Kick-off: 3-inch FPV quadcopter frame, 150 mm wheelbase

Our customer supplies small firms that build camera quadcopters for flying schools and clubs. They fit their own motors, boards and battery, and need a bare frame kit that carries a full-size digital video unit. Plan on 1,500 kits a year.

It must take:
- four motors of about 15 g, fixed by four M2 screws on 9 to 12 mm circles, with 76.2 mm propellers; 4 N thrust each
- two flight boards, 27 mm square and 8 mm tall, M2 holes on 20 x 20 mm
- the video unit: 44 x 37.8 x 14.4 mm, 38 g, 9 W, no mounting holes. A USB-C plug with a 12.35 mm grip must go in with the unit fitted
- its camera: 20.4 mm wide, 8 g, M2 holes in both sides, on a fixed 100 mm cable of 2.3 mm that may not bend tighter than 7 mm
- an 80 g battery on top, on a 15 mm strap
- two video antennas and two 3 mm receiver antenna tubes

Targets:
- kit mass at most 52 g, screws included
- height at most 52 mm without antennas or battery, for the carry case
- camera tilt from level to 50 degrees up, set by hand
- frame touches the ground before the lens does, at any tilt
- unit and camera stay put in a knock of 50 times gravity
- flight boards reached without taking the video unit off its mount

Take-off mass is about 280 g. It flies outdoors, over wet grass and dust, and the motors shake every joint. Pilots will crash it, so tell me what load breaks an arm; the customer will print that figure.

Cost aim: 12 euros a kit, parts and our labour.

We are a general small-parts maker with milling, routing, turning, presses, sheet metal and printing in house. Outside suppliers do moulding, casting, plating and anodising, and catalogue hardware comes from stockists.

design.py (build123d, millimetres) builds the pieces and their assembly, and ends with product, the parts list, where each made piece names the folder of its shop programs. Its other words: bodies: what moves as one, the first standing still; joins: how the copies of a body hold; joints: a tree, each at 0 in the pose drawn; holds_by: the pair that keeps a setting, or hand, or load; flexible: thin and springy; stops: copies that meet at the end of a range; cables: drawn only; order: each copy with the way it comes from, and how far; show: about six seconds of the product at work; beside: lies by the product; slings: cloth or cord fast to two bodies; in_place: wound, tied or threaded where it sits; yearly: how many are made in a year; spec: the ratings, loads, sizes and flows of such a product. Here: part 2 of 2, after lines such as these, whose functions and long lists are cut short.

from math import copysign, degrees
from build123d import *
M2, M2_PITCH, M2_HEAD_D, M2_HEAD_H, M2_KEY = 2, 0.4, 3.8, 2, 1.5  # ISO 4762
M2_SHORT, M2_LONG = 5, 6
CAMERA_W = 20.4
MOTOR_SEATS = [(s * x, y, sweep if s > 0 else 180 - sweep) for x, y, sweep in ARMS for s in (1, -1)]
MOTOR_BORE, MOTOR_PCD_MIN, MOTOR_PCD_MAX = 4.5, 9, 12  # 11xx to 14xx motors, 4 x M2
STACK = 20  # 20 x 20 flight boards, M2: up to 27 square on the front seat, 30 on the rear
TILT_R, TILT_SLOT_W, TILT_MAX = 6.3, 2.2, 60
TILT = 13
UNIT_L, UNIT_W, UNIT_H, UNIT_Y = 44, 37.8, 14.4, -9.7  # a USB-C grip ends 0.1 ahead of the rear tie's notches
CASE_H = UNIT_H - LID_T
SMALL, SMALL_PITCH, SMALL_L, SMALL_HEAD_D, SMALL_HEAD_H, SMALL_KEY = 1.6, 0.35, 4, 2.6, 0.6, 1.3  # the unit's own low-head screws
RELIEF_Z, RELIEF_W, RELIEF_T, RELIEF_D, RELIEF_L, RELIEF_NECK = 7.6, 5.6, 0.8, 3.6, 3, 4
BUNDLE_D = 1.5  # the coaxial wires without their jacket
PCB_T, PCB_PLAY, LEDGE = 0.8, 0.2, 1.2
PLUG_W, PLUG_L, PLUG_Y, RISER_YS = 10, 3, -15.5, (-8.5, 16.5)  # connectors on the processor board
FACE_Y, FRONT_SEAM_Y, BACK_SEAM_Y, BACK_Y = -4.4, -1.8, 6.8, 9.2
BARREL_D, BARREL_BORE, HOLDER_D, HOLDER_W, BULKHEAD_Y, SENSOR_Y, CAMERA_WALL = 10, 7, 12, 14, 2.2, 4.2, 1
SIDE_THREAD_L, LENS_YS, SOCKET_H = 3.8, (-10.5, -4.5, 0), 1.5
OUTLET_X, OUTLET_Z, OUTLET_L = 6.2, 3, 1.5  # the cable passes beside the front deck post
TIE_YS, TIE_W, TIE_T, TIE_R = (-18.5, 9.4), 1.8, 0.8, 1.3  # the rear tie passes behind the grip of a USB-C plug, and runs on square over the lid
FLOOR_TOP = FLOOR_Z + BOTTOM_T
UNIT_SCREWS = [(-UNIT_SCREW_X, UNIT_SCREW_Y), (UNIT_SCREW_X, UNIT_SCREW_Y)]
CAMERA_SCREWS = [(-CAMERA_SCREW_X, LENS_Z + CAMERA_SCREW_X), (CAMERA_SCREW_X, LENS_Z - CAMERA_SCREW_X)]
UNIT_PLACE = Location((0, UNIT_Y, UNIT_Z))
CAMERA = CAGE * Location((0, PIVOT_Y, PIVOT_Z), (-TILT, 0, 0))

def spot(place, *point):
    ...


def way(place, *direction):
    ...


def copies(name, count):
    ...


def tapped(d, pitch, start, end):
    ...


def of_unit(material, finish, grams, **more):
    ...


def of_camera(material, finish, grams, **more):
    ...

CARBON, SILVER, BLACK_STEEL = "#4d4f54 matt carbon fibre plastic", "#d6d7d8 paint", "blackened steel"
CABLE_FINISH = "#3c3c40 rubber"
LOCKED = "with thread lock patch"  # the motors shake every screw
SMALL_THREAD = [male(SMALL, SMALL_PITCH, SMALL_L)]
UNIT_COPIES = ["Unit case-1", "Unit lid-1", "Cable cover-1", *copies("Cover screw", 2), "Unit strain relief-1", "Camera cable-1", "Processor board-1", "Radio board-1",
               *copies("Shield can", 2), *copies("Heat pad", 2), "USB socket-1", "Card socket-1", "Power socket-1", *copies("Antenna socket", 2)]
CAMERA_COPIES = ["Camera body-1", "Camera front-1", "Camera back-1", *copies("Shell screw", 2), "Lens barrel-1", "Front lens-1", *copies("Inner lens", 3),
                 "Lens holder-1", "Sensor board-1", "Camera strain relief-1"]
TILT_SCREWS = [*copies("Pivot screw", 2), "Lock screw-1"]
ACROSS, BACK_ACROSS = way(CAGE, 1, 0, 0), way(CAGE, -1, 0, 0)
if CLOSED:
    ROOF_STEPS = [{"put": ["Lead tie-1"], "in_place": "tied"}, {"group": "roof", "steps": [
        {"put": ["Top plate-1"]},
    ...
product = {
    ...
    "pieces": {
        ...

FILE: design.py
        "Lock screw": {"bought": f"ISO4762 M2x{M2_SHORT} {LOCKED}", "finish": BLACK_STEEL},
        "Pivot screw": {"bought": f"ISO4762 M2x{M2_SHORT} {LOCKED}", "finish": BLACK_STEEL},
        "Cable tie": {"bought": f"cable tie {TIE_W} x 150, nylon, 36 N", "material": "pa66", "finish": "black plastic", "grams": 0.25, "flexible": True},
        "Lead tie": {"bought": f"cable tie {TIE_W} x 100, nylon, 36 N", "material": "pa66", "finish": "black plastic", "grams": 0.1, "flexible": True},
        "Unit case": of_unit("aluminium 6061-T6", SILVER, 17, threads=[tapped(SMALL, SMALL_PITCH, (x, y, CASE_H), (x, y, CASE_H - SMALL_L)) for x, y in UNIT_SCREWS]),
        "Unit lid": of_unit("aluminium 6061-T6", SILVER, 4),
        "Cable cover": of_unit("aluminium 6061-T6", SILVER, 0.9),
        "Cover screw": of_unit("stainless steel 304", "stainless steel", 0.08, threads=SMALL_THREAD),
        "Unit strain relief": of_unit("rubber", "black rubber", 0.1),
        "Camera cable": of_unit("rubber", CABLE_FINISH, 0.6),
        "Processor board": of_unit("FR4", "#1c5a34 plastic", 4.5),
        "Radio board": of_unit("FR4", "#1c5a34 plastic", 3),
        "Shield can": of_unit("stainless steel 304", "nickel", 1.3),
        "Heat pad": of_unit("silicone", "#7fa6c9 rubber", 1.2),
        "USB socket": of_unit("stainless steel 304", "#38393b paint", 0.7),
        "Card socket": of_unit("stainless steel 304", "nickel", 0.5),
        "Power socket": of_unit("PA6", "white plastic", 0.3),
        "Antenna socket": of_unit("brass C360", "gold", 0.25),
        "Camera body": of_camera("aluminium 6061-T6", SILVER, 2.8, threads=[
            *[tapped(M2, M2_PITCH, (s * CAMERA_W / 2, 0, z), (s * (CAMERA_W / 2 - SIDE_THREAD_L), 0, z)) for s in (-1, 1) for z in (0, -TILT_R)],
            *[tapped(SMALL, SMALL_PITCH, (x, FRONT_SEAM_Y, z), (x, FRONT_SEAM_Y + SMALL_L - 0.5, z)) for x, z in CAMERA_SCREWS]]),
        "Camera front": of_camera("aluminium 6061-T6", SILVER, 1.7),
        "Camera back": of_camera("aluminium 6061-T6", SILVER, 0.9),
        "Shell screw": of_camera("bolt steel 23MnB4", BLACK_STEEL, 0.08, threads=SMALL_THREAD),
        "Lens barrel": of_camera("PC", "#2b2a30 plastic", 1),
        "Front lens": of_camera("glass", "#17161c gloss plastic", 0.15),
        "Inner lens": of_camera("glass", "clear", 0.1),
        "Lens holder": of_camera("PC", "black plastic", 0.4),
        "Sensor board": of_camera("FR4", "#1c5a34 plastic", 0.75),
        "Camera strain relief": of_camera("rubber", "black rubber", 0.04),
    },
    # The camera turns with its three screws: drawn tight, they pinch the plates against its shell; the lock screw ends its travel in the curved slot.
    # Until they are fitted, cage and top plate only stand on the bench, the cage tethered by its cable; both count with the frame
    "bodies": {"frame": ["Bottom plate-1"], "camera": CAMERA_COPIES + TILT_SCREWS},
    # The pad is double-sided foam tape. Tabs and slots locate the cage, and the top plate clamps it once it is screwed down.
    "joins": [["Unit pad-1", "Deck-1", "glue"], ["Unit pad-1", "Unit case-1", "glue"],
              *[[tie, held, "tie"] for tie in copies("Cable tie", 2) for held in ("Deck-1", "Unit lid-1")], *LEAD_JOINS],
    "joints": [{"name": "camera tilt", "type": "hinge", "on": "frame", "moves": "camera", "at": spot(CAMERA, 0, 0, 0), "axis": BACK_ACROSS,
                "range": [-TILT, TILT_MAX - TILT], "holds_by": ["Camera body-1", "Camera plate-1"]}],
    "stops": [{"joint": "camera tilt", "at": end, "between": ["Lock screw-1", "Camera plate-1"]} for end in (-TILT, TILT_MAX - TILT)],
    # The kit is sold without motors, propellers, flight boards and battery, so it has no drives.
    # Its 15 x 210 battery strap, which passes under the top plate between the ties, and its hook-and-loop patch are left off
    # Main rail: 7.4 to 17.6 V, 1.2 A at most, from the builder's battery into the unit's keyed power socket.
    # Camera rail: about 0.3 A at low voltage from the processor board; plus.
    # There is no stop button: the pilot disarms by radio, or pulls the battery.
    # These are the cable's two stripped ends, which run on inside the unit and the camera to their sockets.
    "cables": [{"d": BUNDLE_D, "finish": CABLE_FINISH, "through": [["frame", spot(UNIT_PLACE, 0, y, RELIEF_Z), [0, -1, 0]] for y in (PLUG_Y - PLUG_L / 2, -UNIT_L / 2)]},
               {"d": BUNDLE_D, "finish": CABLE_FINISH, "through": [["camera", spot(CAMERA, OUTLET_X, y, OUTLET_Z), way(CAMERA, 0, -1, 0)]
                                                                   for y in (BACK_Y - CAMERA_WALL, SENSOR_Y + PCB_T + SOCKET_H)]}],
    "slings": [["Camera cable-1", "frame", "camera"]],  # fast in both strain reliefs; it bends as the camera tilts
    "order": [
        {"put": ["Bottom plate-1"]},
        {"put": copies("Standoff", 4), "from": [0, 0, 1], "travel": 15},
        {"put": copies("Floor screw", 4), "from": [0, 0, -1], "travel": 15},
        {"group": "deck", "steps": [  # the posts go on while the deck is bare; from then on deck and unit come off by the three screws below
            {"put": ["Deck-1"]},
            {"put": copies("Deck post", 3), "from": [0, 0, -1], "travel": 15},
            {"put": copies("Deck screw", 3), "from": [0, 0, 1], "travel": 15},
            {"put": ["Unit pad-1"], "from": [0, 0, 1], "travel": 10},
            {"put": UNIT_COPIES, "from": [0, 0, 1], "travel": 20},
            {"put": copies("Cable tie", 2), "in_place": "tied"}]},
        {"put": ["@deck"], "from": [0, 0, 1], "travel": 35},
        {"put": copies("Post screw", 3), "from": [0, 0, -1], "travel": 15},
        {"group": "cage", "steps": [  # the camera is on its cable all the while
            {"put": CAMERA_COPIES},
            {"put": ["Camera plate-1"], "from": BACK_ACROSS, "travel": 10},
            {"put": ["Pivot screw-1", "Lock screw-1"], "from": BACK_ACROSS, "travel": 10},
            {"put": ["Camera plate-2"], "from": ACROSS, "travel": 10},
            {"put": ["Pivot screw-2"], "from": ACROSS, "travel": 10}]},
        {"put": ["@cage"], "from": [0, 0, 1], "travel": 40},
        *ROOF_STEPS,
        {"put": copies("Top screw", 4), "from": [0, 0, 1], "travel": 15},
    ],
    "beside": BESIDE,
    "show": [{"move": {"camera tilt": angle - TILT}, "seconds": seconds} for angle, seconds in ((0, 1), (TILT_MAX, 2), (30, 1.5), (TILT, 1.5))],
    # 48 g of frame and 46 g of video unit and camera; 4 N of thrust at each motor seat is an estimate
    "spec": {"grams": 94, "mates": [["Bottom plate-1", f"holes {STACK}"], *[["Bottom plate-1", f"PCD {d}"] for d in (MOTOR_PCD_MIN, MOTOR_PCD_MAX)]],
             "loads": [{"on": "Bottom plate-1", "newtons": 4, "way": [0, 0, 1], "at": [x, y, FLOOR_TOP]} for x, y, _ in MOTOR_SEATS]},
}
